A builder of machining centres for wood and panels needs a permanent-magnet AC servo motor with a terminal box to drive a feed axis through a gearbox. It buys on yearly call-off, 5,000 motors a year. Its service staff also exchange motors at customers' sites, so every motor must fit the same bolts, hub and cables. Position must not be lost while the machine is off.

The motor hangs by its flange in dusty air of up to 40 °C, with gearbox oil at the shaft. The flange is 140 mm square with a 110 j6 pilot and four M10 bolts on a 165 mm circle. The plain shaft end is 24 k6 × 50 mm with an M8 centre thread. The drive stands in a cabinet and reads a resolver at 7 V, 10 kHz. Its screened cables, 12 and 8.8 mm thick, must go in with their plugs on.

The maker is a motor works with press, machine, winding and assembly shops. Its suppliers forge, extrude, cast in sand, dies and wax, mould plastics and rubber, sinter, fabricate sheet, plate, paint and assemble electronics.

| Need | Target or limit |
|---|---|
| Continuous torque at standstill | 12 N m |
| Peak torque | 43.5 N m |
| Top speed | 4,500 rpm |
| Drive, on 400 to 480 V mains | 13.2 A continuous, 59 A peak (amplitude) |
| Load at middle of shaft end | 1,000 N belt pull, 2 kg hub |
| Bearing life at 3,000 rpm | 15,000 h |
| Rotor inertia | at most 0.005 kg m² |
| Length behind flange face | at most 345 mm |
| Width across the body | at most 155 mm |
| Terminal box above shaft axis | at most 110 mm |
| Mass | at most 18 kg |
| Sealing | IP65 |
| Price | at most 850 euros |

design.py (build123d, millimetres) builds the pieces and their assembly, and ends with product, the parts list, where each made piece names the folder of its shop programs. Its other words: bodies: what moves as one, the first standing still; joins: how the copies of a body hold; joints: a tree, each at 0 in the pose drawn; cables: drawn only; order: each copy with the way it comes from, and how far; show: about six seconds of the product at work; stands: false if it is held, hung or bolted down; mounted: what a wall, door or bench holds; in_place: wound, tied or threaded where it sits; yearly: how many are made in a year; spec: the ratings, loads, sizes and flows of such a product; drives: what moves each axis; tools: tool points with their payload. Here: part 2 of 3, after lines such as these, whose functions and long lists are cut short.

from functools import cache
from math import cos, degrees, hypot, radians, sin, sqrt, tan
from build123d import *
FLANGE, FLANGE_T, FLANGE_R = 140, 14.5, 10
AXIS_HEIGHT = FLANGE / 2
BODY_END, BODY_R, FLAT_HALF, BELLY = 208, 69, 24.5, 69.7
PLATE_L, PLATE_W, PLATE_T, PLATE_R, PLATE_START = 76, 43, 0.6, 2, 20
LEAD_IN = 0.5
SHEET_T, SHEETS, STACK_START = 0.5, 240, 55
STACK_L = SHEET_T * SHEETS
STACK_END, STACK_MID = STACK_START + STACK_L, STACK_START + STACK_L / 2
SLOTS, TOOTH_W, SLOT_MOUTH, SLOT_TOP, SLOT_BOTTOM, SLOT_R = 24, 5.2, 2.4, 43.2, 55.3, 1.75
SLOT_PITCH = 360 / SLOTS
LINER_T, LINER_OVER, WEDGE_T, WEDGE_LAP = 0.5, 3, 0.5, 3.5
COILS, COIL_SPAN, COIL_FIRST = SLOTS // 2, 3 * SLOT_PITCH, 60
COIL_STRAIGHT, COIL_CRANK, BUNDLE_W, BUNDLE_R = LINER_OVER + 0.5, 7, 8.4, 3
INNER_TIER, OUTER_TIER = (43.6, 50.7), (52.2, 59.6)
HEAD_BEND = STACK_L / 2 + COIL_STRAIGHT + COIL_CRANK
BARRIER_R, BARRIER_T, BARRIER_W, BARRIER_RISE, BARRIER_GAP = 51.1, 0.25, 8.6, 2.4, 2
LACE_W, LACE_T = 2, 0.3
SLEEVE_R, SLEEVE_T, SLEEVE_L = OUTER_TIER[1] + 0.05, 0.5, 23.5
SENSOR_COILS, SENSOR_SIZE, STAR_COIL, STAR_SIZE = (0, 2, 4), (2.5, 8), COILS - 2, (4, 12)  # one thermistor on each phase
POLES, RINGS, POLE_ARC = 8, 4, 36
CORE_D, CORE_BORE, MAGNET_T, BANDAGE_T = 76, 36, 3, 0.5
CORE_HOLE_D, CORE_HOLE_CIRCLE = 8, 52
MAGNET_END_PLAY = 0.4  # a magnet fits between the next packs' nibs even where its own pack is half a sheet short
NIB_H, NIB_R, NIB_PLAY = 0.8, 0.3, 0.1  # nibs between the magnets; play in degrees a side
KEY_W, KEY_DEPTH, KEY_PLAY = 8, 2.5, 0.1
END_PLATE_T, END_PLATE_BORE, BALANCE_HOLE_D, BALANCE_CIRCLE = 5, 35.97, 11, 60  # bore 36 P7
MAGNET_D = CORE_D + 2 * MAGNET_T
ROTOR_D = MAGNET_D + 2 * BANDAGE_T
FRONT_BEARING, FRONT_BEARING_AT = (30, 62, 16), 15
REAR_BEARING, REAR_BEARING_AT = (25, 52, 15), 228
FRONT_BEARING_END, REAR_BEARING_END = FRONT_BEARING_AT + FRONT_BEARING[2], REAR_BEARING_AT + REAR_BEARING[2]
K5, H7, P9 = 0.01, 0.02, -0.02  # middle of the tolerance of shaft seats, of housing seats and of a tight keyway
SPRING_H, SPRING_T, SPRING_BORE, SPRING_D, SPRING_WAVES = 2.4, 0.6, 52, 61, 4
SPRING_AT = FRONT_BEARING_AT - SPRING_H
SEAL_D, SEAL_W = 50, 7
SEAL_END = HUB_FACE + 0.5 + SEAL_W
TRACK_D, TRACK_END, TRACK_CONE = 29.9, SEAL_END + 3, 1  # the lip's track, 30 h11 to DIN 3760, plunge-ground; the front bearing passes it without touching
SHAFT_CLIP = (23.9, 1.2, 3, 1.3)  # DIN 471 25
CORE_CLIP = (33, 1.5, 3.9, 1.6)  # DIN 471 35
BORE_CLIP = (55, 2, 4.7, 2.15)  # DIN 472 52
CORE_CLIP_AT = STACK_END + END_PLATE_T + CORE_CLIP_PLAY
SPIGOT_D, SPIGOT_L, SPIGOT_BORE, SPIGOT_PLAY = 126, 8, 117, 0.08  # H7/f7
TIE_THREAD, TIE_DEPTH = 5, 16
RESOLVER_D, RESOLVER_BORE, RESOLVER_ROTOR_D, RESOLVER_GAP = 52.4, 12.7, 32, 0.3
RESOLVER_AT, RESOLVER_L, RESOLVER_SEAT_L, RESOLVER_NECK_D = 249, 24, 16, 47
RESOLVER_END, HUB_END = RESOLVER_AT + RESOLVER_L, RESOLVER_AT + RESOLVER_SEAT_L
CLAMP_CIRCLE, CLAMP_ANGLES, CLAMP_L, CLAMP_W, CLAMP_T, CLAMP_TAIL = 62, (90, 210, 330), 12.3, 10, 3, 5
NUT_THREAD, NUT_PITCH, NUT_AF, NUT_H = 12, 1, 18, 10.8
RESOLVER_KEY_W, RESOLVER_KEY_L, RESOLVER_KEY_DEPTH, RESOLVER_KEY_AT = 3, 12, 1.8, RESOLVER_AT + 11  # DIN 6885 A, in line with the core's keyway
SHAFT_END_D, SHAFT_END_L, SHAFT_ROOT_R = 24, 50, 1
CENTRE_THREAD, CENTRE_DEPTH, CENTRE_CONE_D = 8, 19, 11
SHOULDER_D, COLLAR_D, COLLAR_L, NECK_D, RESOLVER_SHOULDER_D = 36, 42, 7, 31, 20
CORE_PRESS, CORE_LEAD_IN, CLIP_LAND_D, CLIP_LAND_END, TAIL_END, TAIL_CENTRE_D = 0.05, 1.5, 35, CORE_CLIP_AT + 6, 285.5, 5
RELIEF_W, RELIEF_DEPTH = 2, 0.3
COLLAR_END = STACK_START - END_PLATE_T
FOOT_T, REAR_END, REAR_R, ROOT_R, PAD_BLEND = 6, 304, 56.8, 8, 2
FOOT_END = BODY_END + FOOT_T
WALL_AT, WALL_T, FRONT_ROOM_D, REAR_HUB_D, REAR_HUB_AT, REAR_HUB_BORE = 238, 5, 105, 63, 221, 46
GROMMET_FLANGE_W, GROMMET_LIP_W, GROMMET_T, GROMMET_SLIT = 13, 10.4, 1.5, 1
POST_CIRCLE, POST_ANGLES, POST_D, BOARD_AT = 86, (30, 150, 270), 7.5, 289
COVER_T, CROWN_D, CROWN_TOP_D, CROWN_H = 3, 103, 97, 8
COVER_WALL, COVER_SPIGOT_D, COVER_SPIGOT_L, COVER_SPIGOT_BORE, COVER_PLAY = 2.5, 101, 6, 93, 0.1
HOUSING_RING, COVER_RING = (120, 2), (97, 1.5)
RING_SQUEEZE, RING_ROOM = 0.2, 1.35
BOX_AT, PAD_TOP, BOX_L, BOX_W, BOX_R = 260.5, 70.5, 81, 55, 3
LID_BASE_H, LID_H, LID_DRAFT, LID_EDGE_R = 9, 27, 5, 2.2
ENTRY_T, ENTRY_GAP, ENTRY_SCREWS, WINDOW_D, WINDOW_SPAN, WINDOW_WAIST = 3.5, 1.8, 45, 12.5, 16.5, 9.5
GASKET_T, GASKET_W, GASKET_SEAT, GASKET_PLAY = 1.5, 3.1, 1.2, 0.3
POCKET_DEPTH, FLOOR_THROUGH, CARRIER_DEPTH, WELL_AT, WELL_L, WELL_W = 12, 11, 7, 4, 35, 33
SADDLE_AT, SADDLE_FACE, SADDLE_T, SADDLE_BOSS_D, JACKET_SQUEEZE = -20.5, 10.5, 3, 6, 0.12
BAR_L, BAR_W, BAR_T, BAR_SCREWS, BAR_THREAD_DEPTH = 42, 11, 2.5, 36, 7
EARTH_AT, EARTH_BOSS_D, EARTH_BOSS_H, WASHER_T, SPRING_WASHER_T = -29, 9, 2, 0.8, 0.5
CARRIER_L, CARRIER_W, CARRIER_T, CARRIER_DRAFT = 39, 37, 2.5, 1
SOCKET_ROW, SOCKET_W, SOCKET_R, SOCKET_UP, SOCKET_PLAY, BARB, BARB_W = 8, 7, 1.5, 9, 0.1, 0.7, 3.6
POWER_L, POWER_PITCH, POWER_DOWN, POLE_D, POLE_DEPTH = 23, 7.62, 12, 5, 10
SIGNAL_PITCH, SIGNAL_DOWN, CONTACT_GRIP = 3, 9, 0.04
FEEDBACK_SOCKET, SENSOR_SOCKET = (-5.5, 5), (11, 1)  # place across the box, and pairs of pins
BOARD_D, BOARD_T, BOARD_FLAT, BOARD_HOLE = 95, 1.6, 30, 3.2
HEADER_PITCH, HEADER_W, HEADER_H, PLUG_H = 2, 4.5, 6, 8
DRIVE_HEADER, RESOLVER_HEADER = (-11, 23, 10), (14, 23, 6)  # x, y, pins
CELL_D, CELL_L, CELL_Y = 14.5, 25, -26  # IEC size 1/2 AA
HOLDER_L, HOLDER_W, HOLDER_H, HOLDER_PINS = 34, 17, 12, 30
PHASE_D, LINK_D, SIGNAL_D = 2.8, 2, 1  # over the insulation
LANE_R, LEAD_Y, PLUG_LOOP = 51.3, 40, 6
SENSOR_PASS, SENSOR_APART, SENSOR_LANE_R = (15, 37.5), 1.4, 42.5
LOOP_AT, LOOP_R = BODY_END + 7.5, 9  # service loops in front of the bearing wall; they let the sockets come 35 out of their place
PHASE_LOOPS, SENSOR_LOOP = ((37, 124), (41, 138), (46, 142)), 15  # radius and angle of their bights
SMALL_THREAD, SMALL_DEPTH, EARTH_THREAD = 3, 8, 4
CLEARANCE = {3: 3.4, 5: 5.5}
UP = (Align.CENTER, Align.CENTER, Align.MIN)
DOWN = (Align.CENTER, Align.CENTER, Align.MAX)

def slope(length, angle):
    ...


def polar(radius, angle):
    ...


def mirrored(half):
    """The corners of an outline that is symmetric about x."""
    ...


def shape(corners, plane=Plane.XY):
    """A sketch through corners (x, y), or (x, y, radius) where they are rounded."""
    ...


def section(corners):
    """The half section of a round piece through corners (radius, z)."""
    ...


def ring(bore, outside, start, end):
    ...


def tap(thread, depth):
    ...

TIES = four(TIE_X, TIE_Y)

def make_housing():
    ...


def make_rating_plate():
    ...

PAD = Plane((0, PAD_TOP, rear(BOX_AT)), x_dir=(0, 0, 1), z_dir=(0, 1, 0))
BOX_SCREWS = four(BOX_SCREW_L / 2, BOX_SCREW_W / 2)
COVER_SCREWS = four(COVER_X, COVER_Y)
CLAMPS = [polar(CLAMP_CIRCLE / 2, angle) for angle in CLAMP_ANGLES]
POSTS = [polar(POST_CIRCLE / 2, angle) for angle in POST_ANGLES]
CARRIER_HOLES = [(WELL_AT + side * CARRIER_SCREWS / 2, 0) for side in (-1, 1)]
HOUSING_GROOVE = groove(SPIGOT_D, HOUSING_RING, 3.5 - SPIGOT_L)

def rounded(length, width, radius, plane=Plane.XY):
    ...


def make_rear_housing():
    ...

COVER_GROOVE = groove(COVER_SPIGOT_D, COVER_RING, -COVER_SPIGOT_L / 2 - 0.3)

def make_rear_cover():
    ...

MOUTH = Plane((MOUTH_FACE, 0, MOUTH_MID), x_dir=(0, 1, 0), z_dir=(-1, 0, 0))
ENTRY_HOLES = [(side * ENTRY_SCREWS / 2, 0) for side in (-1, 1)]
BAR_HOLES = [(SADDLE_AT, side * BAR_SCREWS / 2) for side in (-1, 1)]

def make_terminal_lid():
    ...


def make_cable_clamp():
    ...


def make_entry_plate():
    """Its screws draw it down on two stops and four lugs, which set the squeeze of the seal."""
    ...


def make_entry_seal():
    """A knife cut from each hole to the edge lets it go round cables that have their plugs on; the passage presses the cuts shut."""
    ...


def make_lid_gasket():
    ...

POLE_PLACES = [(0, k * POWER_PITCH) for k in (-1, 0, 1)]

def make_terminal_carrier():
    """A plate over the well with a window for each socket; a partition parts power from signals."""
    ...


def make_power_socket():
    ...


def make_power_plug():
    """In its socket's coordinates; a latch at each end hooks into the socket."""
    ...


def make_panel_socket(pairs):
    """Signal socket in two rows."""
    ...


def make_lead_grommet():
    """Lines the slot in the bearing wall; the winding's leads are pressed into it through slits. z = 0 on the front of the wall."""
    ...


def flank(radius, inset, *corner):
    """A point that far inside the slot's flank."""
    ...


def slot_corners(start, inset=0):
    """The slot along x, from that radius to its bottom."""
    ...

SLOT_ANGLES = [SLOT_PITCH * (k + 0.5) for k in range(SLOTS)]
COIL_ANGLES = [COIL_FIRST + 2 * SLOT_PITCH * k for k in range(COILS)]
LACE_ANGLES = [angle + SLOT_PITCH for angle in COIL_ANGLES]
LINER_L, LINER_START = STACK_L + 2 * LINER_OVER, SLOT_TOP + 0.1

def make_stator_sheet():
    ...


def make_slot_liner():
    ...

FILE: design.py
WEDGE_INSIDE = [flank(SLOT_TOP + WEDGE_T, LINER_T + WEDGE_T, WEDGE_T), flank(SLOT_TOP + WEDGE_LAP, LINER_T + WEDGE_T), flank(SLOT_TOP + WEDGE_LAP, LINER_T)]


@cache
def make_slot_wedge():
    """A channel that shuts the slot; its legs lap the liner from inside."""
    with BuildPart() as wedge:
        extrude(shape(mirrored([*WEDGE_INSIDE, flank(SLOT_TOP, LINER_T, 2 * WEDGE_T)])), LINER_L / 2, both=True)
    return wedge.part


def bundle_corners(tier):
    return [(x, y, BUNDLE_R) for x, y in mirrored([(tier[0], BUNDLE_W / 2), (tier[1], BUNDLE_W / 2)])]


@cache
def make_coil(tier):
    """Two slot bars, cranked into their tier and joined by an arch at each end; z = 0 in the middle of the stack."""
    slot = Plane.XY.rotated((0, 0, -COIL_SPAN / 2))
    bar = [(x, y, *(radius or [0.8])) for x, y, *radius in slot_corners(SLOT_TOP + WEDGE_T, LINER_T)]
    tooth = Axis((0, 0, HEAD_BEND), (*polar(1, (SLOT_PITCH - COIL_SPAN) / 2), 0))
    bundle = shape(bundle_corners(tier), slot.offset(HEAD_BEND))
    with BuildPart() as coil:
        extrude(shape(mirrored([*WEDGE_INSIDE, bar[1]]), slot), LINER_L / 2)
        extrude(shape(bar, slot.offset(LINER_L / 2)), COIL_STRAIGHT - LINER_OVER)
        loft([shape(bar, slot.offset(HEAD_BEND - COIL_CRANK)), bundle], ruled=True)
        revolve(bundle.rotate(tooth, -90), tooth, 90)
        revolve(bundle.rotate(tooth, -90), Axis.Z, (COIL_SPAN - SLOT_PITCH) / 2)
        mirror(about=Plane.XZ)
        mirror(about=Plane.XY)
    return coil.part


def arch(tier, turn):
    """Radius and height over the bend of a corner's centre in the arch of a coil."""
    radius, side = tier[turn[0]] + BUNDLE_R * (1 - 2 * turn[0]), turn[1] * (BUNDLE_W / 2 - BUNDLE_R)
    (along, up), (lean, rise) = polar(radius, SLOT_PITCH / 2), polar(side, SLOT_PITCH / 2)
    return along - rise, up + lean


def head_top(tier):
    radius, height = arch(tier, (1, 1))
    return radius, STACK_MID + HEAD_BEND + height + BUNDLE_R


HEAD_TOP = head_top(OUTER_TIER)[1]


@cache
def make_lacing():
    """One turn of tape round both tiers where they cross; z = 0 at the coils' bend."""
    corners = [arch(INNER_TIER, (0, 1)), arch(OUTER_TIER, (1, 1)), arch(OUTER_TIER, (1, -1)), arch(INNER_TIER, (0, -1))]
    core = shape([(radius, height - (0.3 if k > 1 else 0)) for k, (radius, height) in enumerate(corners)])
    with BuildPart() as lacing:
        with BuildSketch(Plane.XZ):
            offset(core, BUNDLE_R + LACE_T, mode=Mode.ADD)
            offset(core, BUNDLE_R, mode=Mode.SUBTRACT)
        extrude(amount=LACE_W / 2, both=True)
    return lacing.part


@cache
def make_phase_barrier():
    with BuildPart() as barrier:
        revolve(ring(2 * BARRIER_R, 2 * (BARRIER_R + BARRIER_T), 0, BARRIER_W), Axis.Z, 360 - BARRIER_GAP)
    return barrier.part


@cache
def make_head_sleeve():
    """Insulates a winding head from the housing, and guards it on its way in; z = 0 on the stack."""
    with BuildPart() as sleeve:
        revolve(ring(2 * SLEEVE_R, 2 * (SLEEVE_R + SLEEVE_T), 0, SLEEVE_L), Axis.Z)
    return sleeve.part


def make_sleeve(diameter, length):
    """A thermistor or a crimped joint in its shrink sleeve, along x."""
    with BuildPart() as sleeve:
        Box(length, diameter, diameter, align=UP)
        fillet(sleeve.edges(), 0.35 * diameter)
    return sleeve.part


# ---------------------------------------------------------------- rotor

MAGNET_L = STACK_L / RINGS - MAGNET_END_PLAY
PACK_SHEETS, SKEWS = SHEETS // RINGS, [SLOT_PITCH / RINGS * (n - (RINGS - 1) / 2) for n in range(RINGS)]
MIDDLE_PACKS, END_PACKS = (1, 2), (0, 3)
MAGNETS = [(STACK_START + STACK_L / RINGS * (n + 0.5), 360 / POLES * k + SKEWS[n]) for n in range(RINGS) for k in range(POLES)]
NIB_ANGLE, NIB_TOP = (360 / POLES - POLE_ARC) / 2 - NIB_PLAY, CORE_D / 2 + NIB_H
NIB = mirrored([(CORE_D / 2 - 1, slope(CORE_D / 2 - 1, NIB_ANGLE)), (NIB_TOP, slope(NIB_TOP, NIB_ANGLE), NIB_R)])
KEY_TAB = mirrored([(CORE_BORE / 2 - KEY_DEPTH + 0.2, (KEY_W - KEY_PLAY) / 2, 0.4), (CORE_BORE / 2 + 1, (KEY_W - KEY_PLAY) / 2)])
END_PLATE_CUT = [(END_PLATE_BORE / 2 + LEAD_IN, END_PLATE_T), (END_PLATE_BORE / 2, END_PLATE_T - LEAD_IN), (END_PLATE_BORE / 2, LEAD_IN), (END_PLATE_BORE / 2 + LEAD_IN, 0)]


@cache
def make_rotor_sheet(skew):
    """Its nibs place the magnets, that many degrees ahead of its key; turned over, it serves the pack that is as far behind."""
    with BuildPart() as sheet:
        with BuildSketch():
            Circle(CORE_D / 2)
            with PolarLocations(0, POLES, start_angle=skew + 180 / POLES):
                add(shape(NIB))
            Circle(CORE_BORE / 2, mode=Mode.SUBTRACT)
            add(shape(KEY_TAB))
            with PolarLocations(CORE_HOLE_CIRCLE / 2, POLES):
                Circle(CORE_HOLE_D / 2, mode=Mode.SUBTRACT)
        extrude(amount=SHEET_T)
    return sheet.part


@cache
def make_end_plate():
    """Its holes take the balancing putty."""
    with BuildPart() as plate:
        revolve(section([*END_PLATE_CUT, (ROTOR_D / 2, 0), (ROTOR_D / 2, END_PLATE_T)]), Axis.Z)
        with PolarLocations(BALANCE_CIRCLE / 2, POLES):
            Hole(BALANCE_HOLE_D / 2)
    return plate.part


@cache
def make_magnet():
    with BuildPart() as magnet:
        revolve(ring(CORE_D, MAGNET_D, -MAGNET_L / 2, MAGNET_L / 2).rotate(Axis.Z, -POLE_ARC / 2), Axis.Z, POLE_ARC)
    return magnet.part


def make_bandage():
    with BuildPart() as bandage:
        revolve(ring(MAGNET_D, ROTOR_D, 0, STACK_L), Axis.Z)
    return bandage.part


# ---------------------------------------------------------------- feedback

def make_resolver_stator():
    neck, outside, bore = RESOLVER_NECK_D / 2, RESOLVER_D / 2, RESOLVER_ROTOR_D / 2 + RESOLVER_GAP
    with BuildPart() as stator:
        revolve(section([(bore + 3, 0), (outside - LEAD_IN, 0), (outside, LEAD_IN), (outside, RESOLVER_SEAT_L), (neck, RESOLVER_SEAT_L), (neck, RESOLVER_L, 1), (bore, RESOLVER_L),
                         (bore, 17), (bore + 2, 17), (bore + 2, 12), (bore, 12), (bore, 5), (bore + 3, 5)]), Axis.Z)
    return stator.part


def make_resolver_rotor():
    hub, outside, bore = RESOLVER_SHOULDER_D / 2, RESOLVER_ROTOR_D / 2, RESOLVER_BORE / 2
    with BuildPart() as rotor:
        revolve(section([(bore, 0), (hub, 0), (hub, 2), (outside - 2, 2, 1), (outside - 2, 5), (outside, 5), (outside, 12), (outside - 3, 12), (outside - 3, 17), (outside, 17),
                         (outside, RESOLVER_L - 1), (hub, RESOLVER_L - 1), (hub, RESOLVER_L), (bore, RESOLVER_L)]), Axis.Z)
        Box(bore + RESOLVER_KEY_W - RESOLVER_KEY_DEPTH + 0.2, RESOLVER_KEY_W + H7, RESOLVER_L, align=(Align.MIN, Align.CENTER, Align.MIN), mode=Mode.SUBTRACT)
    return rotor.part


CLAMP_OUTLINE = [(x, y, 2) for x, y in mirrored([(CLAMP_TAIL - CLAMP_L, CLAMP_W / 2), (CLAMP_TAIL, CLAMP_W / 2)])]


@cache
def make_resolver_clamp():
    with BuildPart() as clamp:
        extrude(shape(CLAMP_OUTLINE), CLAMP_T)
        Hole(CLEARANCE[SMALL_THREAD] / 2)
    return clamp.part


def make_feedback_board():
    with BuildPart() as board:
        with BuildSketch():
            Circle(BOARD_D / 2)
            with Locations((0, BOARD_FLAT)):
                Rectangle(BOARD_D, BOARD_D, align=(Align.CENTER, Align.MIN), mode=Mode.SUBTRACT)
            with Locations(*POSTS):
                Circle(BOARD_HOLE / 2, mode=Mode.SUBTRACT)
        extrude(amount=BOARD_T)
    return board.part


def plug_body(pins, height, grip=0):
    length, width = HEADER_PITCH * pins + 0.8 + grip, HEADER_W - 1.2 + grip
    with BuildPart() as body:
        with Locations((0, 0, 1.5)):
            Box(length, width, height - 1.5, align=UP)
            with Locations((0, 0.6)):
                Box(length - 4, width, height - 1.5, align=UP)
    return body.part


def make_header(pins):
    with BuildPart() as header:
        Box(HEADER_PITCH * pins + 2, HEADER_W, HEADER_H, align=UP)
        add(plug_body(pins, HEADER_H), mode=Mode.SUBTRACT)
    return header.part


def make_plug(pins):
    with BuildPart() as plug:
        add(plug_body(pins, PLUG_H, CONTACT_GRIP))
        with Locations((0, 0, PLUG_H)):
            Box(HEADER_PITCH * pins + 2, HEADER_W, 1, align=DOWN)
    return plug.part


CELL_HEIGHT = 1.2 + CELL_D / 2


def make_cell():
    with BuildPart() as cell:
        revolve(section([(0, 0), (CELL_D / 2, 0, 0.6), (CELL_D / 2, CELL_L - 1, 0.6), (2.2, CELL_L - 1), (2.2, CELL_L), (0, CELL_L)]), Axis.Z)
    return cell.part


def make_cell_holder():
    """Its sides spring over the cell."""
    with BuildPart() as holder:
        extrude(rounded(HOLDER_L, HOLDER_W, 1.5), HOLDER_H)
        with Locations((0, 0, CELL_HEIGHT)):
            Cylinder(CELL_D / 2, CELL_L, rotation=(0, 90, 0), mode=Mode.SUBTRACT)
            Box(CELL_L, CELL_D - 0.8, CELL_D, align=UP, mode=Mode.SUBTRACT)
            with GridLocations(CELL_L * 0.7, 0, 2, 1):
                Box(CELL_L * 0.3, HOLDER_W, CELL_D * 0.8, mode=Mode.SUBTRACT)
    return holder.part


# ---------------------------------------------------------------- shaft

FRONT_SEAT_D, REAR_SEAT_D, CORE_SEAT_D = FRONT_BEARING[0] + K5, REAR_BEARING[0] + K5, CORE_BORE + CORE_PRESS
OUTPUT_D, RESOLVER_SEAT_D = SHAFT_END_D + K5, RESOLVER_BORE - 2 * H7
CLIP_SHOULDER_END = RESOLVER_AT - 2
TRACK_RUN_OUT = [(TRACK_D / 2, TRACK_END), (FRONT_SEAT_D / 2, TRACK_END + TRACK_CONE)]
SHAFT_FRONT = [(OUTPUT_D / 2 - 1, -SHAFT_END_L), (OUTPUT_D / 2, 1 - SHAFT_END_L), (OUTPUT_D / 2, 0, SHAFT_ROOT_R), (TRACK_D / 2 - 0.6, 0), (TRACK_D / 2, 1.6), *TRACK_RUN_OUT, (FRONT_SEAT_D / 2, FRONT_BEARING_END),
               (SHOULDER_D / 2 - LEAD_IN, FRONT_BEARING_END), (SHOULDER_D / 2, FRONT_BEARING_END + LEAD_IN), (SHOULDER_D / 2, COLLAR_END - COLLAR_L - 3), (COLLAR_D / 2, COLLAR_END - COLLAR_L)]
SHAFT_REAR = [(NUT_THREAD / 2 - 0.7, TAIL_END), (NUT_THREAD / 2, TAIL_END - 0.7), (NUT_THREAD / 2, RESOLVER_END - 0.5), (RESOLVER_SEAT_D / 2, RESOLVER_END - 1.2), (RESOLVER_SEAT_D / 2, RESOLVER_AT),
              (RESOLVER_SHOULDER_D / 2, RESOLVER_AT), (RESOLVER_SHOULDER_D / 2, CLIP_SHOULDER_END), (REAR_SEAT_D / 2 - LEAD_IN, CLIP_SHOULDER_END), (REAR_SEAT_D / 2, CLIP_SHOULDER_END - 1), (REAR_SEAT_D / 2, REAR_BEARING_AT),
              (NECK_D / 2 - LEAD_IN, REAR_BEARING_AT), (NECK_D / 2, REAR_BEARING_AT - LEAD_IN), (NECK_D / 2, CLIP_LAND_END), (CLIP_LAND_D / 2 - LEAD_IN, CLIP_LAND_END), (CLIP_LAND_D / 2, CLIP_LAND_END - 1),
              (CLIP_LAND_D / 2, CORE_CLIP_AT), (CORE_SEAT_D / 2, CORE_CLIP_AT - CORE_LEAD_IN), (CORE_SEAT_D / 2, COLLAR_END), (COLLAR_D / 2 - LEAD_IN, COLLAR_END), (COLLAR_D / 2, COLLAR_END - LEAD_IN)]
# grooves as (root diameter, from, to): grinding reliefs, circlip grooves and the thread's relief
FRONT_GROOVES = [(FRONT_BEARING[0] - 2 * RELIEF_DEPTH, FRONT_BEARING_END - RELIEF_W, FRONT_BEARING_END)]
REAR_GROOVES = [(CORE_BORE - 2 * RELIEF_DEPTH, COLLAR_END, COLLAR_END + 1.2), (CORE_CLIP[0], CORE_CLIP_AT, CORE_CLIP_AT + CORE_CLIP[3]),
                (REAR_BEARING[0] - 2 * RELIEF_DEPTH, REAR_BEARING_AT, REAR_BEARING_AT + RELIEF_W), (SHAFT_CLIP[0], REAR_BEARING_END, REAR_BEARING_END + SHAFT_CLIP[3]),
                (NUT_THREAD - 1.5 * NUT_PITCH, RESOLVER_END - 2.5, RESOLVER_END - 0.5)]
KEYWAY = (STACK_START - 0.5, CLIP_LAND_END)
RESOLVER_KEY = Plane((RESOLVER_SEAT_D / 2 - RESOLVER_KEY_DEPTH, 0, RESOLVER_KEY_AT), x_dir=(0, 0, 1), z_dir=(1, 0, 0))


def make_shaft():
    tip = -SHAFT_END_L
    with BuildPart() as shaft:
        revolve(section([(0, tip), *SHAFT_FRONT, *reversed(SHAFT_REAR), (0, TAIL_END)]), Axis.Z)
        for root, start, end in FRONT_GROOVES + REAR_GROOVES:
            revolve(ring(root, root + 3, start, end), Axis.Z, mode=Mode.SUBTRACT)
        with Locations(Location((0, 0, tip), (180, 0, 0))):
            add(tap(CENTRE_THREAD, CENTRE_DEPTH), mode=Mode.SUBTRACT)
        revolve(section([(0, tip), (CENTRE_CONE_D / 2, tip), (0, tip + slope(CENTRE_CONE_D / 2, 60))]), Axis.Z, mode=Mode.SUBTRACT)
        revolve(section([(0, TAIL_END), (TAIL_CENTRE_D / 2, TAIL_END), (0, TAIL_END - slope(TAIL_CENTRE_D / 2, 60))]), Axis.Z, mode=Mode.SUBTRACT)
        with BuildSketch(Plane.YZ.offset(CORE_BORE / 2 - KEY_DEPTH)), Locations((0, sum(KEYWAY) / 2)):
            SlotCenterToCenter(KEYWAY[1] - KEYWAY[0], KEY_W, rotation=90)
        extrude(amount=KEY_DEPTH + 1, mode=Mode.SUBTRACT)
        with BuildSketch(RESOLVER_KEY):
            SlotOverall(RESOLVER_KEY_L, RESOLVER_KEY_W + P9)
        extrude(amount=RESOLVER_KEY_W, mode=Mode.SUBTRACT)
    return shaft.part


# ---------------------------------------------------------------- standard parts

@cache
def make_cap_screw(length):
    """ISO 4762 M3."""
    with BuildPart() as screw:
        revolve(section([(0, -length), (1.15, -length), (1.5, 0.35 - length), (1.5, 0), (2.75, 0), (2.75, 2.7), (2.45, 3), (0, 3)]), Axis.Z)
        with BuildSketch(Plane.XY.offset(3)):
            RegularPolygon(1.25, 6, major_radius=False)
        extrude(amount=-1.6, mode=Mode.SUBTRACT)
    return screw.part


@cache
def make_pan_screw(thread, length):
    """ISO 7045."""
    head, height = {3: (5.6, 2.4), 4: (8, 3.1), 5: (9.5, 3.7)}[thread]
    with BuildPart() as screw:
        revolve(section([(0, -length), (0.38 * thread, -length), (thread / 2, 0.12 * thread - length), (thread / 2, 0), (head / 2, 0), (head / 2, height, 0.55 * height), (0, height)]), Axis.Z)
        with BuildSketch(Plane.XY.offset(height)):
            Rectangle(thread, 0.2 * thread)
            Rectangle(0.2 * thread, thread)
        extrude(amount=-0.6 * height, mode=Mode.SUBTRACT)
    return screw.part


def make_shaft_seal():
    """DIN 3760 A, its open side toward the gearbox; z = 0 at that side."""
    lip, outside = TRACK_D / 2 - 0.1, SEAL_D / 2 + 0.02
    with BuildPart() as seal:
        revolve(section([(outside, 0), (outside, SEAL_W - 0.6), (outside - 0.6, SEAL_W), (lip + 1.2, SEAL_W), (lip + 0.8, 4), (lip, 2), (lip, 1.7), (lip + 1, 0.6), (lip + 3.4, 0.6, 0.5),
                         (lip + 3.4, 3), (lip + 2.4, 3.6), (lip + 2.6, SEAL_W - 1.6, 0.6), (outside - 1.8, SEAL_W - 1.6, 0.6), (outside - 1.8, 0)]), Axis.Z)
    return seal.part


def raceway(size):
    """Pitch radius and ball radius."""
    return (size[0] + size[1]) / 4, 0.15 * (size[1] - size[0])


def make_inner_ring(size):
    # the nine balls are drawn on it, without their cage
    (bore, _, width), (pitch, ball) = size, raceway(size)
    with BuildPart() as inner:
        revolve(section([(bore / 2, 0, 0.8), (pitch - 0.65 * ball, 0), (pitch - 0.65 * ball, width), (bore / 2, width, 0.8)]), Axis.Z)
        with Locations((0, 0, width / 2)):
            Torus(pitch, ball - 0.2, mode=Mode.SUBTRACT)
            with PolarLocations(pitch, 9):
                Sphere(ball, rotation=(90, 0, 0))
    return inner.part


def make_outer_ring(size):
    """With its two shields."""
    (_, outside, width), (pitch, ball) = size, raceway(size)
    with BuildPart() as outer:
        revolve(section([(outside / 2, 0, 0.8), (pitch + 0.7 * ball, 0), (pitch + 0.7 * ball, width), (outside / 2, width, 0.8)]), Axis.Z)
        with Locations((0, 0, width / 2)):
            Torus(pitch, ball + 0.02, mode=Mode.SUBTRACT)
        for start in (0.6, width - 1.2):
            revolve(ring(2 * pitch - 1.3 * ball + 0.1, outside - 3, start, start + 0.6), Axis.Z)
    return outer.part


def make_wave_spring():
    """One turn with a gap; its crests are drawn a little into the seat and the bearing that it presses."""
    steps, rise = 8 * SPRING_WAVES, (SPRING_H - SPRING_T) / 2 + 0.04
    cuts = [ring(SPRING_BORE, SPRING_D, z - SPRING_T / 2, z + SPRING_T / 2).rotate(Axis.Z, 360 / steps * k)
            for k in range(steps) for z in [SPRING_H / 2 + rise * cos(radians(360 / steps * k * SPRING_WAVES))]]
    with BuildPart() as spring:
        loft(cuts)
    return spring.part

def make_circlip(clip, side):
    """DIN 471 on a shaft (side 1), DIN 472 in a bore (side -1)."""
    seat, thickness, width = clip[0] / 2, clip[1], clip[2]
    free = (seat + side * 0.8 * width, (0, -side * 0.2 * width))
    (outer, outer_at), (inner, inner_at) = sorted([(seat, (0, 0)), free], reverse=True)
    eye = seat + side * 0.75 * width
    with BuildPart() as circlip:
        with BuildSketch():
            with Locations(outer_at):
                Circle(outer)
            with Locations(inner_at):
                Circle(inner, mode=Mode.SUBTRACT)
            eyes = [(x, sqrt(eye**2 - x**2)) for x in (-width - 0.2, width + 0.2)]
            with Locations(*eyes):
                Circle(0.65 * width)
                Circle(0.3 * width, mode=Mode.SUBTRACT)
            Rectangle(width, 2 * seat, align=(Align.CENTER, Align.MIN), mode=Mode.SUBTRACT)
        extrude(amount=thickness)
    return circlip.part


def make_o_ring(size, seat_d):
    """Stretched into its groove."""
    with BuildPart() as o_ring:
        Torus(seat_d / 2 - size[1] * (1 - RING_SQUEEZE) / 2, size[1] / 2)
    return o_ring.part


def make_shaft_nut():
    """ISO 4032 M12 x 1."""
    flat = NUT_AF / 2
    with BuildPart() as nut:
        with BuildSketch():
            RegularPolygon(flat, 6, major_radius=False)
        extrude(amount=NUT_H)
        revolve(section([(NUT_THREAD / 2, 0), (flat, 0), (flat + 2, 1.2), (flat + 2, NUT_H - 1.2), (flat, NUT_H), (NUT_THREAD / 2, NUT_H)]), Axis.Z, mode=Mode.INTERSECT)
    return nut.part


def make_washer(thickness):
    """M4: ISO 7089, or DIN 137 pressed flat."""
    with BuildPart() as washer:
        revolve(ring(4.3, 9, 0, thickness), Axis.Z)
    return washer.part


def make_resolver_key():
    """DIN 6885 A."""
    with BuildPart() as key:
        with BuildSketch():
            SlotOverall(RESOLVER_KEY_L, RESOLVER_KEY_W)
        extrude(amount=RESOLVER_KEY_W)
    return key.part


# ---------------------------------------------------------------- places

MOTOR = Location((0, 0, AXIS_HEIGHT), (0, 90, 0))
BOX = MOTOR * Pos(0, 0, BODY_END) * PAD.location
CARRIER = BOX * Pos(WELL_AT, 0, -POCKET_DEPTH)
POWER = CARRIER * Pos(-SOCKET_ROW, 0, CARRIER_T)
EARTH = BOX * Pos(EARTH_AT, 0, EARTH_BOSS_H - POCKET_DEPTH)
ENTRY = BOX * MOUTH.offset(ENTRY_GAP).location
BOARD_TOP = BOARD_AT + BOARD_T
HEADS = [Location(), Rot(180, 0, 0)]


def at(z, x=0, y=0, turn=0):
    return MOTOR * Location((x, y, z), (0, 0, turn))


def tier_of(coil):
    return OUTER_TIER if coil % 2 else INNER_TIER


def in_pack(n):
    """The places of its rotor sheets; a pack that lags the key lies the other way up."""
    over = int(SKEWS[n] < 0)
    return [at(STACK_START + (n * PACK_SHEETS + k + over) * SHEET_T) * HEADS[over] for k in range(PACK_SHEETS)]


def on_head(coil):
    """The place on top of a coil's rear arch, with x along the arch."""
    radius, top = head_top(tier_of(coil))
    return at(top, turn=COIL_ANGLES[coil]) * Location((radius, 0, 0), (0, 0, 90))


if __name__ == "__main__":
    assembly = Compound(children=[
        at(0) * make_housing(),  # Housing-1
        Pos(PLATE_START + PLATE_L / 2, 0, FLANGE) * make_rating_plate(),  # Rating plate-1
        at(SEAL_END - SEAL_W) * make_shaft_seal(),  # Shaft seal-1
        *[at(STACK_START + k * SHEET_T) * make_stator_sheet() for k in range(SHEETS)],  # Stator sheet
        *[at(STACK_MID, turn=angle) * make_slot_liner() for angle in SLOT_ANGLES],  # Slot liner
        *[at(STACK_MID, turn=angle) * make_slot_wedge() for angle in SLOT_ANGLES],  # Slot wedge
        *[at(STACK_MID, turn=angle) * make_coil(INNER_TIER) for angle in COIL_ANGLES[0::2]],  # Inner coil
        *[at(STACK_MID, turn=angle) * make_coil(OUTER_TIER) for angle in COIL_ANGLES[1::2]],  # Outer coil
        *[at(STACK_MID) * head * Pos(0, 0, HEAD_BEND + BARRIER_RISE) * make_phase_barrier() for head in HEADS],  # Phase barrier
        *[at(STACK_MID, turn=angle) * head * Pos(0, 0, HEAD_BEND) * make_lacing() for head in HEADS for angle in LACE_ANGLES],  # Lacing
        *[at(STACK_MID) * head * Pos(0, 0, STACK_L / 2) * make_head_sleeve() for head in HEADS],  # Head sleeve
        *[on_head(coil) * make_sleeve(*SENSOR_SIZE) for coil in SENSOR_COILS],  # Thermistor
        on_head(STAR_COIL) * make_sleeve(*STAR_SIZE),  # Star point-1
        at(0) * make_shaft(),  # Shaft-1
        *[place * make_rotor_sheet(SKEWS[MIDDLE_PACKS[1]]) for n in MIDDLE_PACKS for place in in_pack(n)],  # Rotor sheet
        *[place * make_rotor_sheet(SKEWS[END_PACKS[1]]) for n in END_PACKS for place in in_pack(n)],  # End pack rotor sheet
        *[at(z) * make_end_plate() for z in (COLLAR_END, STACK_END)],  # Rotor end plate
        at(CORE_CLIP_AT) * make_circlip(CORE_CLIP, 1),  # Core circlip-1
        *[at(z, turn=angle) * make_magnet() for z, angle in MAGNETS],  # Magnet
        at(STACK_START) * make_bandage(),  # Bandage-1
        at(SPRING_AT) * make_wave_spring(),  # Wave spring-1
        at(FRONT_BEARING_AT) * make_inner_ring(FRONT_BEARING),  # Front bearing inner ring-1
        at(FRONT_BEARING_AT) * make_outer_ring(FRONT_BEARING),  # Front bearing outer ring-1
        at(REAR_BEARING_AT) * make_inner_ring(REAR_BEARING),  # Rear bearing inner ring-1
        at(REAR_BEARING_AT) * make_outer_ring(REAR_BEARING),  # Rear bearing outer ring-1
        at(REAR_BEARING_AT - BORE_CLIP[1]) * make_circlip(BORE_CLIP, -1),  # Bore circlip-1
        at(REAR_BEARING_END) * make_circlip(SHAFT_CLIP, 1),  # Shaft circlip-1
        at(BODY_END) * make_rear_housing(),  # Rear housing-1
        at(BODY_END + sum(HOUSING_GROOVE[1:]) / 2) * make_o_ring(HOUSING_RING, SPIGOT_D),  # Housing O-ring-1
        at(WALL_AT) * make_lead_grommet(),  # Lead grommet-1
        *[at(FOOT_END, x, y) * make_pan_screw(TIE_THREAD, 20) for x, y in TIES],  # Housing screw
        MOTOR * RESOLVER_KEY.location * make_resolver_key(),  # Resolver key-1
        at(RESOLVER_AT) * make_resolver_rotor(),  # Resolver rotor-1
        at(RESOLVER_AT) * make_resolver_stator(),  # Resolver stator-1
        at(RESOLVER_END) * make_shaft_nut(),  # Shaft nut-1
        *[at(HUB_END, x, y, angle) * make_resolver_clamp() for (x, y), angle in zip(CLAMPS, CLAMP_ANGLES)],  # Resolver clamp
        *[at(HUB_END + CLAMP_T, x, y) * make_cap_screw(8) for x, y in CLAMPS],  # Clamp screw
        at(BOARD_AT) * make_feedback_board(),  # Feedback board-1
        *[at(BOARD_TOP, x, y) * make_pan_screw(SMALL_THREAD, 8) for x, y in POSTS],  # Board screw
        at(BOARD_TOP, *DRIVE_HEADER[:2]) * make_header(DRIVE_HEADER[2]),  # Drive header-1
        at(BOARD_TOP, *DRIVE_HEADER[:2]) * make_plug(DRIVE_HEADER[2]),  # Drive plug-1
        at(BOARD_TOP, *RESOLVER_HEADER[:2]) * make_header(RESOLVER_HEADER[2]),  # Resolver header-1
        at(BOARD_TOP, *RESOLVER_HEADER[:2]) * make_plug(RESOLVER_HEADER[2]),  # Resolver plug-1
        at(BOARD_TOP, 0, CELL_Y) * make_cell_holder(),  # Cell holder-1
        at(BOARD_TOP + CELL_HEIGHT, -CELL_L / 2, CELL_Y) * Rot(0, 90, 0) * make_cell(),  # Lithium cell-1
        at(REAR_END) * make_rear_cover(),  # Rear cover-1
        at(REAR_END + sum(COVER_GROOVE[1:]) / 2) * make_o_ring(COVER_RING, COVER_SPIGOT_D),  # Cover O-ring-1
        *[at(REAR_END + COVER_T, x, y) * make_cap_screw(10) for x, y in COVER_SCREWS],  # Cover screw
        CARRIER * make_terminal_carrier(),  # Terminal carrier-1
        POWER * make_power_socket(),  # Power socket-1
        POWER * make_power_plug(),  # Power plug-1
        CARRIER * Pos(SOCKET_ROW, FEEDBACK_SOCKET[0], CARRIER_T) * make_panel_socket(FEEDBACK_SOCKET[1]),  # Feedback socket-1
        CARRIER * Pos(SOCKET_ROW, SENSOR_SOCKET[0], CARRIER_T) * make_panel_socket(SENSOR_SOCKET[1]),  # Thermistor socket-1
        *[BOX * Pos(x, y, CARRIER_T - POCKET_DEPTH) * make_pan_screw(SMALL_THREAD, 8) for x, y in CARRIER_HOLES],  # Carrier screw
        EARTH * make_washer(WASHER_T),  # Earth washer-1
        EARTH * Pos(0, 0, WASHER_T) * make_washer(SPRING_WASHER_T),  # Earth spring washer-1
        EARTH * Pos(0, 0, WASHER_T + SPRING_WASHER_T) * make_pan_screw(EARTH_THREAD, 8),  # Earth screw-1
        BOX * Pos(0, 0, -GASKET_SEAT) * make_lid_gasket(),  # Lid gasket-1
        BOX * make_terminal_lid(),  # Terminal lid-1
        BOX * Location((SADDLE_AT, 0, SADDLE_FACE - BAR_T), (0, 0, 90)) * make_cable_clamp(),  # Cable clamp-1
        *[BOX * Location((x, y, SADDLE_FACE - BAR_T), (180, 0, 0)) * make_cap_screw(8) for x, y in BAR_HOLES],  # Cable clamp screw
        *[BOX * Pos(x, y, LID_BASE_H) * make_cap_screw(16) for x, y in BOX_SCREWS],  # Lid screw
        ENTRY * make_entry_seal(),  # Entry seal-1
        ENTRY * make_entry_plate(),  # Entry plate-1
        *[ENTRY * Pos(x, y, ENTRY_T) * make_cap_screw(12) for x, y in ENTRY_HOLES],  # Entry screw
    ])


# ---------------------------------------------------------------- wiring

def way(place, point, direction):
    """A point on a cable and its heading there, both in the coordinates of that place."""
    start = (place * Pos(point)).position
    return ["frame", [round(v, 2) for v in start], [round(v, 3) for v in ((place * Pos(Vector(point) + Vector(direction))).position - start).normalized()]]


def wire(diameter, colour, *ways):
    return {"d": diameter, "finish": f"{colour} plastic", "through": list(ways)}


PHASE_COLOURS = ("brown", "black", "grey")
SIGNAL_COLOURS = ("red", "white", "yellow", "blue", "green", "grey", "orange", "violet", "brown", "black")
BACK, FORWARD, OUT, IN = (0, 0, 1), (0, 0, -1), (0, 1, 0), (0, -1, 0)
RISING, FALLING = (0, 1, 0.9), (0, 1, -0.9)


def coil_end(coil, side, heading):
    """Where a coil's start (side -1) or finish (side 1) leaves its rear arch."""
    radius, top = head_top(tier_of(coil))
    return way(at(top, turn=COIL_ANGLES[coil] + side * 10), (radius, 0, -0.3), heading)


def lane(coil, *ahead):
    """Each phase has a height of its own over the rear winding head; ahead is in degrees from the coil."""
    return [way(at(HEAD_TOP + (LINK_D + 0.1) * (coil % 3 + 0.7), turn=COIL_ANGLES[coil] + angle), (LANE_R, 0, 0), OUT) for angle in ahead]


def into_star(side, across):
    return way(on_head(STAR_COIL), (side * (STAR_SIZE[1] / 2 - 2), across, STAR_SIZE[0] / 2), (-side, 0, 0))


def round_axis(radius, angle, z, heading):
    """OUT heads toward greater angles, IN toward smaller ones."""
    return way(at(z, turn=angle), (radius, 0, 0), heading)


def service_loop(radius, bight, sense):
    """Out along the winding head, round a bight and back along the bearing wall."""
    angle = bight - sense * degrees(LOOP_R / radius)
    return [round_axis(radius, angle, LOOP_AT - LOOP_R, (0, sense, 0)), round_axis(radius, bight, LOOP_AT, BACK), round_axis(radius, angle, LOOP_AT + LOOP_R, (0, -sense, 0))]


def through_wall(x, y):
    return [way(MOTOR, (x, y, z), BACK) for z in (WALL_AT - GROMMET_T, WALL_AT + WALL_T + GROMMET_T)]


def sensor_end(coil, side, heading):
    """It slants inward, clear of the coil's own ends."""
    return way(on_head(coil), (side * SENSOR_SIZE[1] / 2, 0.8, SENSOR_SIZE[0] / 2), (heading, 0.7 * side * heading, 0))


def header_pin(header, pin):
    return header[0] + HEADER_PITCH * (pin - (header[2] - 1) / 2)


def into_plug(header, pin):
    x, y, top = header_pin(header, pin), header[1], BOARD_TOP + PLUG_H
    return [way(MOTOR, (x, y + 2 * PLUG_LOOP, top), BACK), way(MOTOR, (x, y + PLUG_LOOP, top + PLUG_LOOP), IN), way(MOTOR, (x, y, top), FORWARD)]


def under_socket(socket, pin, heading):
    """A pin of a panel socket, and the place in the well below it."""
    y, pairs = socket
    place = SOCKET_ROW + SIGNAL_PITCH * (pin % 2 - 0.5), y + SIGNAL_PITCH * (pin // 2 - (pairs - 1) / 2)
    return [way(CARRIER, (*place, z), (0, 0, heading)) for z in (CARRIER_T - SIGNAL_DOWN, CARRIER_T - SIGNAL_DOWN - 2)][::-heading]


def under_pole(x, y):
    """A quarter turn up into the power socket."""
    bend = PAD_TOP - POCKET_DEPTH + CARRIER_T - POWER_DOWN - LEAD_Y
    return [way(POWER, (x - bend, y, -POWER_DOWN - bend), (1, 0, 0)), way(POWER, (x, y, -POWER_DOWN), (0, 0, 1))]


phase_leads = [wire(PHASE_D, PHASE_COLOURS[phase], coil_end(phase, -1, BACK), *service_loop(*PHASE_LOOPS[phase], 1), *through_wall(y, LEAD_Y), *under_pole(x, y))
               for phase, (x, y) in enumerate(reversed(POLE_PLACES))]
coil_links = [wire(LINK_D, PHASE_COLOURS[coil % 3], coil_end(coil, 1, RISING), *lane(coil, 35, 55), coil_end(coil + 3, -1, FALLING)) for coil in range(COILS - 3)]
star_leads = [wire(LINK_D, PHASE_COLOURS[0], coil_end(STAR_COIL - 1, 1, (0, 1, 0.6)), into_star(-1, 0)),
              wire(LINK_D, PHASE_COLOURS[1], coil_end(STAR_COIL, 1, (0, -1, 0.8)), into_star(1, 0.9)),
              wire(LINK_D, PHASE_COLOURS[2], coil_end(STAR_COIL + 1, 1, (0, -1, 0.8)), round_axis(LANE_R - 3, COIL_ANGLES[STAR_COIL] + 22, HEAD_TOP + 4, IN), into_star(1, -0.9))]
sensor_links = [wire(SIGNAL_D, "yellow", sensor_end(a, 1, 1), round_axis(SENSOR_LANE_R + 1.5, COIL_ANGLES[a + 1], HEAD_TOP + 1, OUT), sensor_end(b, -1, 1)) for a, b in zip(SENSOR_COILS, SENSOR_COILS[1:])]
sensor_starts = [[sensor_end(SENSOR_COILS[0], -1, -1)],
                 [sensor_end(SENSOR_COILS[-1], 1, 1), *[round_axis(SENSOR_LANE_R - 1.5, COIL_ANGLES[coil], HEAD_TOP + 3, IN) for coil in reversed(SENSOR_COILS)]]]
sensor_leads = [wire(SIGNAL_D, "blue", *sensor_starts[pin], *service_loop(SENSOR_LANE_R + side, SENSOR_LOOP, -1), *through_wall(SENSOR_PASS[0], SENSOR_PASS[1] + side),
                     way(MOTOR, (13, LEAD_Y + side, HUB_END - 4), BACK), *under_socket(SENSOR_SOCKET, pin, 1)) for pin, side in enumerate((SENSOR_APART / 2, -SENSOR_APART / 2))]
resolver_leads = [wire(SIGNAL_D, SIGNAL_COLOURS[pin], way(at(RESOLVER_END, turn=66 - 6 * pin), (RESOLVER_NECK_D / 2 - 3, 0, 0), BACK),
                       way(MOTOR, (header_pin(RESOLVER_HEADER, pin), BOARD_FLAT - 3, BOARD_AT - PLUG_LOOP), OUT), *into_plug(RESOLVER_HEADER, pin)) for pin in range(RESOLVER_HEADER[2])]
feedback_leads = [wire(SIGNAL_D, SIGNAL_COLOURS[pin], *under_socket(FEEDBACK_SOCKET, pin, -1), *into_plug(DRIVE_HEADER, pin)) for pin in range(DRIVE_HEADER[2])]


# ---------------------------------------------------------------- product

def copies(name, count):
    return [f"{name}-{k + 1}" for k in range(count)]


def put(names, direction, travel):
    return {"put": [names] if isinstance(names, str) else names, "from": list(direction), "travel": travel}


def stacked(sheets):
    return [{"put": sheets[:1]}, *[put(sheet, FROM_REAR, 2) for sheet in sheets[1:]]]


def made(folder, material, finish, **more):
    return {"folder": folder, "material": material, "finish": finish, **more}


def bought(name, material, finish, **more):
    return {"bought": name, "material": material, "finish": finish, **more}


FROM_REAR, FROM_FRONT, FROM_BOX, FROM_BELOW = (1, 0, 0), (-1, 0, 0), (0, 1, 0), (0, -1, 0)
STATOR_SHEETS, MIDDLE_SHEETS, END_SHEETS = copies("Stator sheet", SHEETS), copies("Rotor sheet", SHEETS // 2), copies("End pack rotor sheet", SHEETS // 2)
ROTOR_SHEETS = END_SHEETS[:PACK_SHEETS] + MIDDLE_SHEETS + END_SHEETS[PACK_SHEETS:]
PACKS = [ROTOR_SHEETS[n * PACK_SHEETS:(n + 1) * PACK_SHEETS] for n in range(RINGS)]
LINERS, WEDGES, LACINGS, MAGNET_COPIES = copies("Slot liner", SLOTS), copies("Slot wedge", SLOTS), copies("Lacing", 2 * COILS), copies("Magnet", len(MAGNETS))
COIL_COPIES = [f"{'Outer' if k % 2 else 'Inner'} coil-{k // 2 + 1}" for k in range(COILS)]
THERMISTORS, SOCKET_COPIES = copies("Thermistor", len(SENSOR_COILS)), ["Power socket-1", "Feedback socket-1", "Thermistor socket-1"]
FRONT_BALL_BEARING = "deep-groove ball bearing 6206-2Z C3, 30 x 62 x 16, with polyurea grease for 160 C"
REAR_BALL_BEARING = "deep-groove ball bearing 6205-2Z C3, 25 x 52 x 15, with polyurea grease for 160 C"
RESOLVER = "frameless brushless resolver size 21, 7 V 10 kHz"
WINDING_WIRE = "enamelled copper winding wire 0.85, class 200, wound in place: 20 turns of 3 strands"


def coil_in_slot(slot):
    """Even slots from the first coil's start hold a coil's start, odd ones the finish of the coil before."""
    count = round((SLOT_ANGLES[slot] - COIL_FIRST + COIL_SPAN / 2) / SLOT_PITCH) % SLOTS
    return COIL_COPIES[count // 2 - count % 2]


product = {
    "name": "AC servo motor, frame 140, 12 N m",
    "yearly": 5000,
    "pieces": {
        "Housing": made("housing", "aluminium A356", "black paint"),  # flange face, recess and seats are masked and stay bare
        "Rear housing": made("rear_housing", "aluminium A356", "black paint"),
        "Rear cover": made("rear_cover", "aluminium A380", "black paint"),
        "Terminal lid": made("terminal_lid", "aluminium A380", "black paint"),
        "Entry plate": made("entry_plate", "aluminium A380", "black paint"),
        "Entry seal": made("entry_seal", "rubber HNBR", "black rubber"),
        "Lid gasket": made("lid_gasket", "rubber HNBR", "black rubber"),
        "Lead grommet": made("lead_grommet", "silicone", "#a8442c rubber"),
        "Rating plate": made("rating_plate", "aluminium 1050-H14", "#55544a paint"),
        "Shaft": made("shaft", "steel C45", "steel", threads=[{"male": True, "d": NUT_THREAD, "pitch": NUT_PITCH, "from": [0, 0, TAIL_END], "to": [0, 0, RESOLVER_END - 0.5]}]),
        "Stator sheet": made("stator_sheet", "electrical steel M400-50A", "steel"),
        "Rotor sheet": made("rotor_sheet", "electrical steel M400-50A", "steel"),
        "End pack rotor sheet": made("end_pack_rotor_sheet", "electrical steel M400-50A", "steel"),
        "Rotor end plate": made("rotor_end_plate", "aluminium 5052-H32", "aluminium"),
        # liners, wedges, barriers and sleeves are of class F, polyester faced with aramid paper; PET is its core
        "Slot liner": made("slot_liner", "PET", "#efe8d0 plastic", flexible=True),
        "Slot wedge": made("slot_wedge", "PET", "#efe8d0 plastic", flexible=True),
        "Phase barrier": made("phase_barrier", "PET", "#efe8d0 plastic", flexible=True),
        "Head sleeve": made("head_sleeve", "PET", "#efe8d0 plastic", flexible=True),
        "Cable clamp": made("cable_clamp", "structural steel S355", "zinc steel"),
        "Resolver clamp": made("resolver_clamp", "structural steel S355", "zinc steel"),
        "Terminal carrier": made("terminal_carrier", "PBT-GF30 V0", "#3f8f4f plastic"),
        "Feedback board": made("feedback_board", "FR4", "green plastic"),
        # the wire is bought and the maker winds it; each coil's 60 wires are drawn as one bundle
        "Inner coil": bought(WINDING_WIRE, "copper", "copper", grams=112),
        "Outer coil": bought(WINDING_WIRE + ", outer tier", "copper", "copper", grams=116),
        "Lacing": bought("polyester lacing tape 2 x 0.3", "fabric", "white fabric"),
        "Thermistor": bought("PTC thermistor 140 C in a shrink sleeve, one bead of a triple set to DIN 44082", "PET", "blue plastic"),
        "Star point": bought("insulated crimp splice 6 mm2", "copper", "white plastic"),
        "Magnet": bought(f"NdFeB arc magnet N30UH, R38 x R41 x 36 deg x {MAGNET_L:g}, nickel plated, unmagnetised", "NdFeB", "nickel", grams=17),
        "Bandage": bought("resin-impregnated glass-fibre banding tape 0.25, two layers wound in place", "glass fibre", "#c9a35a plastic", grams=30),
        "Front bearing inner ring": bought(FRONT_BALL_BEARING, "steel", "steel", grams=90),
        "Front bearing outer ring": bought(FRONT_BALL_BEARING, "steel", "steel", grams=110),
        "Rear bearing inner ring": bought(REAR_BALL_BEARING, "steel", "steel", grams=58),
        "Rear bearing outer ring": bought(REAR_BALL_BEARING, "steel", "steel", grams=72),
        "Wave spring": bought("wave spring washer 61 x 52 x 0.6, 4 waves, free height 4.3, 160 N", "spring steel", "blackened steel", flexible=True),
        "Bore circlip": bought("circlip DIN 472 52 x 2", "spring steel", "blackened steel", flexible=True),
        "Shaft circlip": bought("circlip DIN 471 25 x 1.2", "spring steel", "blackened steel", flexible=True),
        "Core circlip": bought("circlip DIN 471 35 x 1.5", "spring steel", "blackened steel", flexible=True),
        "Resolver key": bought("parallel key DIN 6885 A 3 x 3 x 12", "steel C45", "steel"),
        "Shaft seal": bought("radial shaft seal DIN 3760 A 30 x 50 x 7 FKM", "rubber FKM", "#6e2e1e rubber", grams=14),
        "Housing O-ring": bought("ORING 120x2", "rubber FKM", "black rubber"),
        "Cover O-ring": bought("ORING 97x1.5", "rubber FKM", "black rubber"),
        "Resolver stator": bought(RESOLVER, "steel", "steel", grams=170),
        "Resolver rotor": bought(RESOLVER, "steel", "copper", grams=85),
        "Shaft nut": {"bought": "ISO4032 M12x1"},
        # the rear end runs at up to 110 C, so all that it holds is rated for 125 C or more
        "Drive header": bought("keyed header 2.0 mm, 10 pins, 125 C", "PBT-GF30", "white plastic", grams=1),
        "Drive plug": bought("keyed plug 2.0 mm, 10 pins, 125 C", "PBT-GF30", "white plastic", grams=1),
        "Resolver header": bought("keyed header 2.0 mm, 6 pins, 125 C", "PBT-GF30", "white plastic", grams=1),
        "Resolver plug": bought("keyed plug 2.0 mm, 6 pins, 125 C", "PBT-GF30", "white plastic", grams=1),
        "Cell holder": bought("1/2 AA cell holder with solder pins, 125 C", "PBT-GF30", "black plastic", grams=4),
        "Lithium cell": bought("primary lithium cell 1/2 AA 3.6 V 0.8 Ah, high-temperature type, to 130 C", "steel", "#7a4fa0 plastic", grams=9),
        "Power socket": bought("keyed panel socket 7.62 mm, 3 crimp poles, 60 A 630 V 125 C, snap-in", "PBT-GF30 V0", "black plastic", grams=9),
        "Power plug": bought("keyed and latched cable plug 7.62 mm, 3 crimp poles, 60 A 630 V 125 C", "PBT-GF30 V0", "black plastic", grams=8),
        "Feedback socket": bought("keyed panel socket 3.0 mm, 10 pins, 125 C, snap-in", "PBT-GF30", "black plastic", grams=3),
        "Thermistor socket": bought("keyed panel socket 3.0 mm, 2 pins, 125 C, snap-in", "PBT-GF30", "black plastic", grams=1),
        # all screws but the earth screw come with a locking patch on their thread
        "Housing screw": {"bought": "ISO7045 M5x20", "finish": "blackened steel"},
        "Cover screw": {"bought": "ISO4762 M3x10", "finish": "blackened steel"},
        "Lid screw": {"bought": "ISO4762 M3x16", "finish": "blackened steel"},
        "Entry screw": {"bought": "ISO4762 M3x12", "finish": "blackened steel"},
        "Clamp screw": {"bought": "ISO4762 M3x8"},
        "Cable clamp screw": {"bought": "ISO4762 M3x8"},
        "Board screw": {"bought": "ISO7045 M3x8"},
        "Carrier screw": {"bought": "ISO7045 M3x8"},
        "Earth screw": {"bought": "ISO7045 M4x8"},
        "Earth washer": {"bought": "ISO7089 M4"},
        "Earth spring washer": {"bought": "DIN137 M4"},
    },
    "bodies": {
        "frame": ["Housing-1"],
        "rotor": ["Shaft-1", *ROTOR_SHEETS, *copies("Rotor end plate", 2), *MAGNET_COPIES, "Bandage-1", "Front bearing inner ring-1", "Rear bearing inner ring-1",
                  "Core circlip-1", "Shaft circlip-1", "Resolver key-1", "Resolver rotor-1", "Shaft nut-1"],
    },
    "joins": [
        *[[sheet, "Housing-1", "press"] for sheet in STATOR_SHEETS],  # shrink fit
        *[[a, b, "weld"] for a, b in zip(STATOR_SHEETS, STATOR_SHEETS[1:])],  # laser seams along the notches
        *[[a, b, "weld"] for pack in PACKS for a, b in zip(pack, pack[1:])],  # laser seams along the middle of the nibs
        *[[liner, STATOR_SHEETS[0], "glue"] for liner in LINERS],
        *[[coil_in_slot(slot), part, "glue"] for slot in range(SLOTS) for part in (LINERS[slot], WEDGES[slot])],
        *[[lacing, COIL_COPIES[k % COILS], "tie"] for k, lacing in enumerate(LACINGS)],
        ["Head sleeve-1", STATOR_SHEETS[-1], "glue"], ["Head sleeve-2", STATOR_SHEETS[0], "glue"],  # varnished on with the heads that they wrap
        *[[bead, COIL_COPIES[coil], "glue"] for bead, coil in zip(THERMISTORS, SENSOR_COILS)], ["Star point-1", COIL_COPIES[STAR_COIL], "glue"],
        *[[part, "Shaft-1", "press"] for part in (*ROTOR_SHEETS, *copies("Rotor end plate", 2), "Front bearing inner ring-1", "Rear bearing inner ring-1", "Resolver key-1")],
        *[[magnet, ROTOR_SHEETS[round((z - STACK_START) / SHEET_T)], "glue"] for magnet, (z, _) in zip(MAGNET_COPIES, MAGNETS)],  # and to the other sheets under it
        *[["Bandage-1", magnet, "glue"] for magnet in MAGNET_COPIES],
        ["Shaft nut-1", "Shaft-1", "glue"],  # thread locker
        ["Shaft seal-1", "Housing-1", "press"], ["Rating plate-1", "Housing-1", "glue"], ["Lead grommet-1", "Rear housing-1", "snap"],
        *[[part, "Feedback board-1", "solder"] for part in ("Drive header-1", "Resolver header-1", "Cell holder-1")],
        # the board's plugs hold by their spring contacts and a detent, and pull off by hand
        ["Drive plug-1", "Drive header-1", "press"], ["Resolver plug-1", "Resolver header-1", "press"],
        ["Lithium cell-1", "Cell holder-1", "snap"], ["Power plug-1", "Power socket-1", "snap"],
        *[[socket, "Terminal carrier-1", "snap"] for socket in SOCKET_COPIES],
    ],
    "joints": [{"name": "shaft", "type": "hinge", "on": "frame", "moves": "rotor", "at": [0, 0, AXIS_HEIGHT], "axis": [1, 0, 0]}],
    "drives": [{"joint": "shaft", "by": ["Inner coil-1", "Magnet-1"], "rated": 12, "peak": 43.5, "speed": 4500 * 6, "brake": False}],
    "tools": [{"on": "Shaft-1", "at": [-SHAFT_END_L / 2, 0, AXIS_HEIGHT], "payload_kg": 2}],
    # The drive stands in a cabinet; its power and feedback cables come in through the entry seal, are held by the cable clamp and plug into the terminal carrier.
    # Power: three phases from the drive's inverter on 400 to 480 V mains (4500 rpm takes 390 V), in amplitude 13.2 A and 59 A for short peaks; the drive has the fuses and the current limit.
    # They run by the 60 A power plug and socket, FEP phase leads of 2.5 mm2, coils and links to the star point. Earth: the power cable's lug goes under the earth screw, on bare metal.
    # Feedback: 8 V, 25 mA from the drive by the feedback socket and its leads to the board, which makes 5 V; with the drive off, the 3.6 V cell runs the turn counter.
    # Resolver: 7 V, 10 kHz from the drive, sine and cosine back to it, through the board and the six resolver leads; the turn counter reads them in step with that carrier.
    # Thermistors: three in series, to the drive's temperature input by the two sensor leads and the thermistor socket. There is no brake or fan; the stop circuit is the drive's.
    "cables": [*phase_leads, *coil_links, *star_leads, *sensor_links, *sensor_leads, *resolver_leads, *feedback_leads],
    "order": [
        {"group": "stator", "steps": [
            *stacked(STATOR_SHEETS),
            put(LINERS, FROM_REAR, LINER_L),
            put(WEDGES, FROM_REAR, LINER_L),  # each is drawn in together with its coil
            {"put": COIL_COPIES[0::2], "in_place": "wound"},  # wound on a former and drawn in through the slot mouths
            put("Phase barrier-1", FROM_REAR, 15), put("Phase barrier-2", FROM_FRONT, 15),
            {"put": COIL_COPIES[1::2], "in_place": "wound"},
            put([*THERMISTORS, "Star point-1"], FROM_REAR, 10),
            {"put": LACINGS, "in_place": "tied"},
            put("Head sleeve-1", FROM_REAR, SLEEVE_L), put("Head sleeve-2", FROM_FRONT, SLEEVE_L)]},  # over the heads, once these are pressed to size
        *[{"group": f"rotor pack {n + 1}", "steps": stacked(pack)} for n, pack in enumerate(PACKS)],
        {"group": "rear end", "steps": [
            {"put": ["Rear housing-1"]},
            put(["Rear bearing inner ring-1", "Rear bearing outer ring-1"], FROM_FRONT, 50),
            put("Bore circlip-1", FROM_FRONT, 35), put("Housing O-ring-1", FROM_FRONT, 10),
            put("Lead grommet-1", FROM_FRONT, 50)]},  # round the winding's leads, 50 before home, when their sockets have passed the slot
        {"group": "rotor", "steps": [
            {"put": ["Shaft-1"]},
            *[put(part, FROM_REAR, TAIL_END - COLLAR_END) for part in ("Rotor end plate-1", *[f"@rotor pack {n + 1}" for n in range(RINGS)], "Rotor end plate-2")],
            put("Core circlip-1", FROM_REAR, TAIL_END - STACK_END),
            put("Resolver key-1", (0, 0, -1), 5),
            *[put(magnet, (0, polar(1, angle)[1], -polar(1, angle)[0]), 10) for magnet, (_, angle) in zip(MAGNET_COPIES, MAGNETS)],
            {"put": ["Bandage-1"], "in_place": "wound"},  # once it has cured, all eight poles are magnetised in one pulse, with north on the keyway
            put(["Front bearing inner ring-1", "Front bearing outer ring-1"], FROM_FRONT, 85),
            put("@rear end", FROM_REAR, 90),  # pressed on by the bearing's inner ring, with the shaft's front shoulder on the anvil
            put("Shaft circlip-1", FROM_REAR, 65)]},
        {"group": "board", "steps": [
            {"put": ["Feedback board-1"]},
            put(["Drive header-1", "Resolver header-1", "Cell holder-1"], FROM_REAR, 10)]},
        {"group": "terminals", "steps": [
            {"put": ["Terminal carrier-1"]},
            put(SOCKET_COPIES, FROM_BELOW, 15)]},  # over the pad, with the leads drawn up through the well

        {"group": "lid", "steps": [{"put": ["Terminal lid-1"]}, put("Cable clamp-1", FROM_BELOW, 15), put(copies("Cable clamp screw", 2), FROM_BELOW, 20)]},
        {"group": "cover", "steps": [{"put": ["Rear cover-1"]}, put("Cover O-ring-1", FROM_FRONT, 10)]},
        {"put": ["Housing-1"]},
        put("@stator", FROM_REAR, 185),
        put("Wave spring-1", FROM_REAR, 200),
        put("@rotor", FROM_REAR, 260),  # carried by its rear housing; the front bearing slides into its seat
        put(copies("Housing screw", 4), FROM_REAR, 25),
        put("Shaft seal-1", FROM_FRONT, 62),
        put(["Resolver rotor-1", "Resolver stator-1"], FROM_REAR, 60),
        put("Shaft nut-1", FROM_REAR, 35),
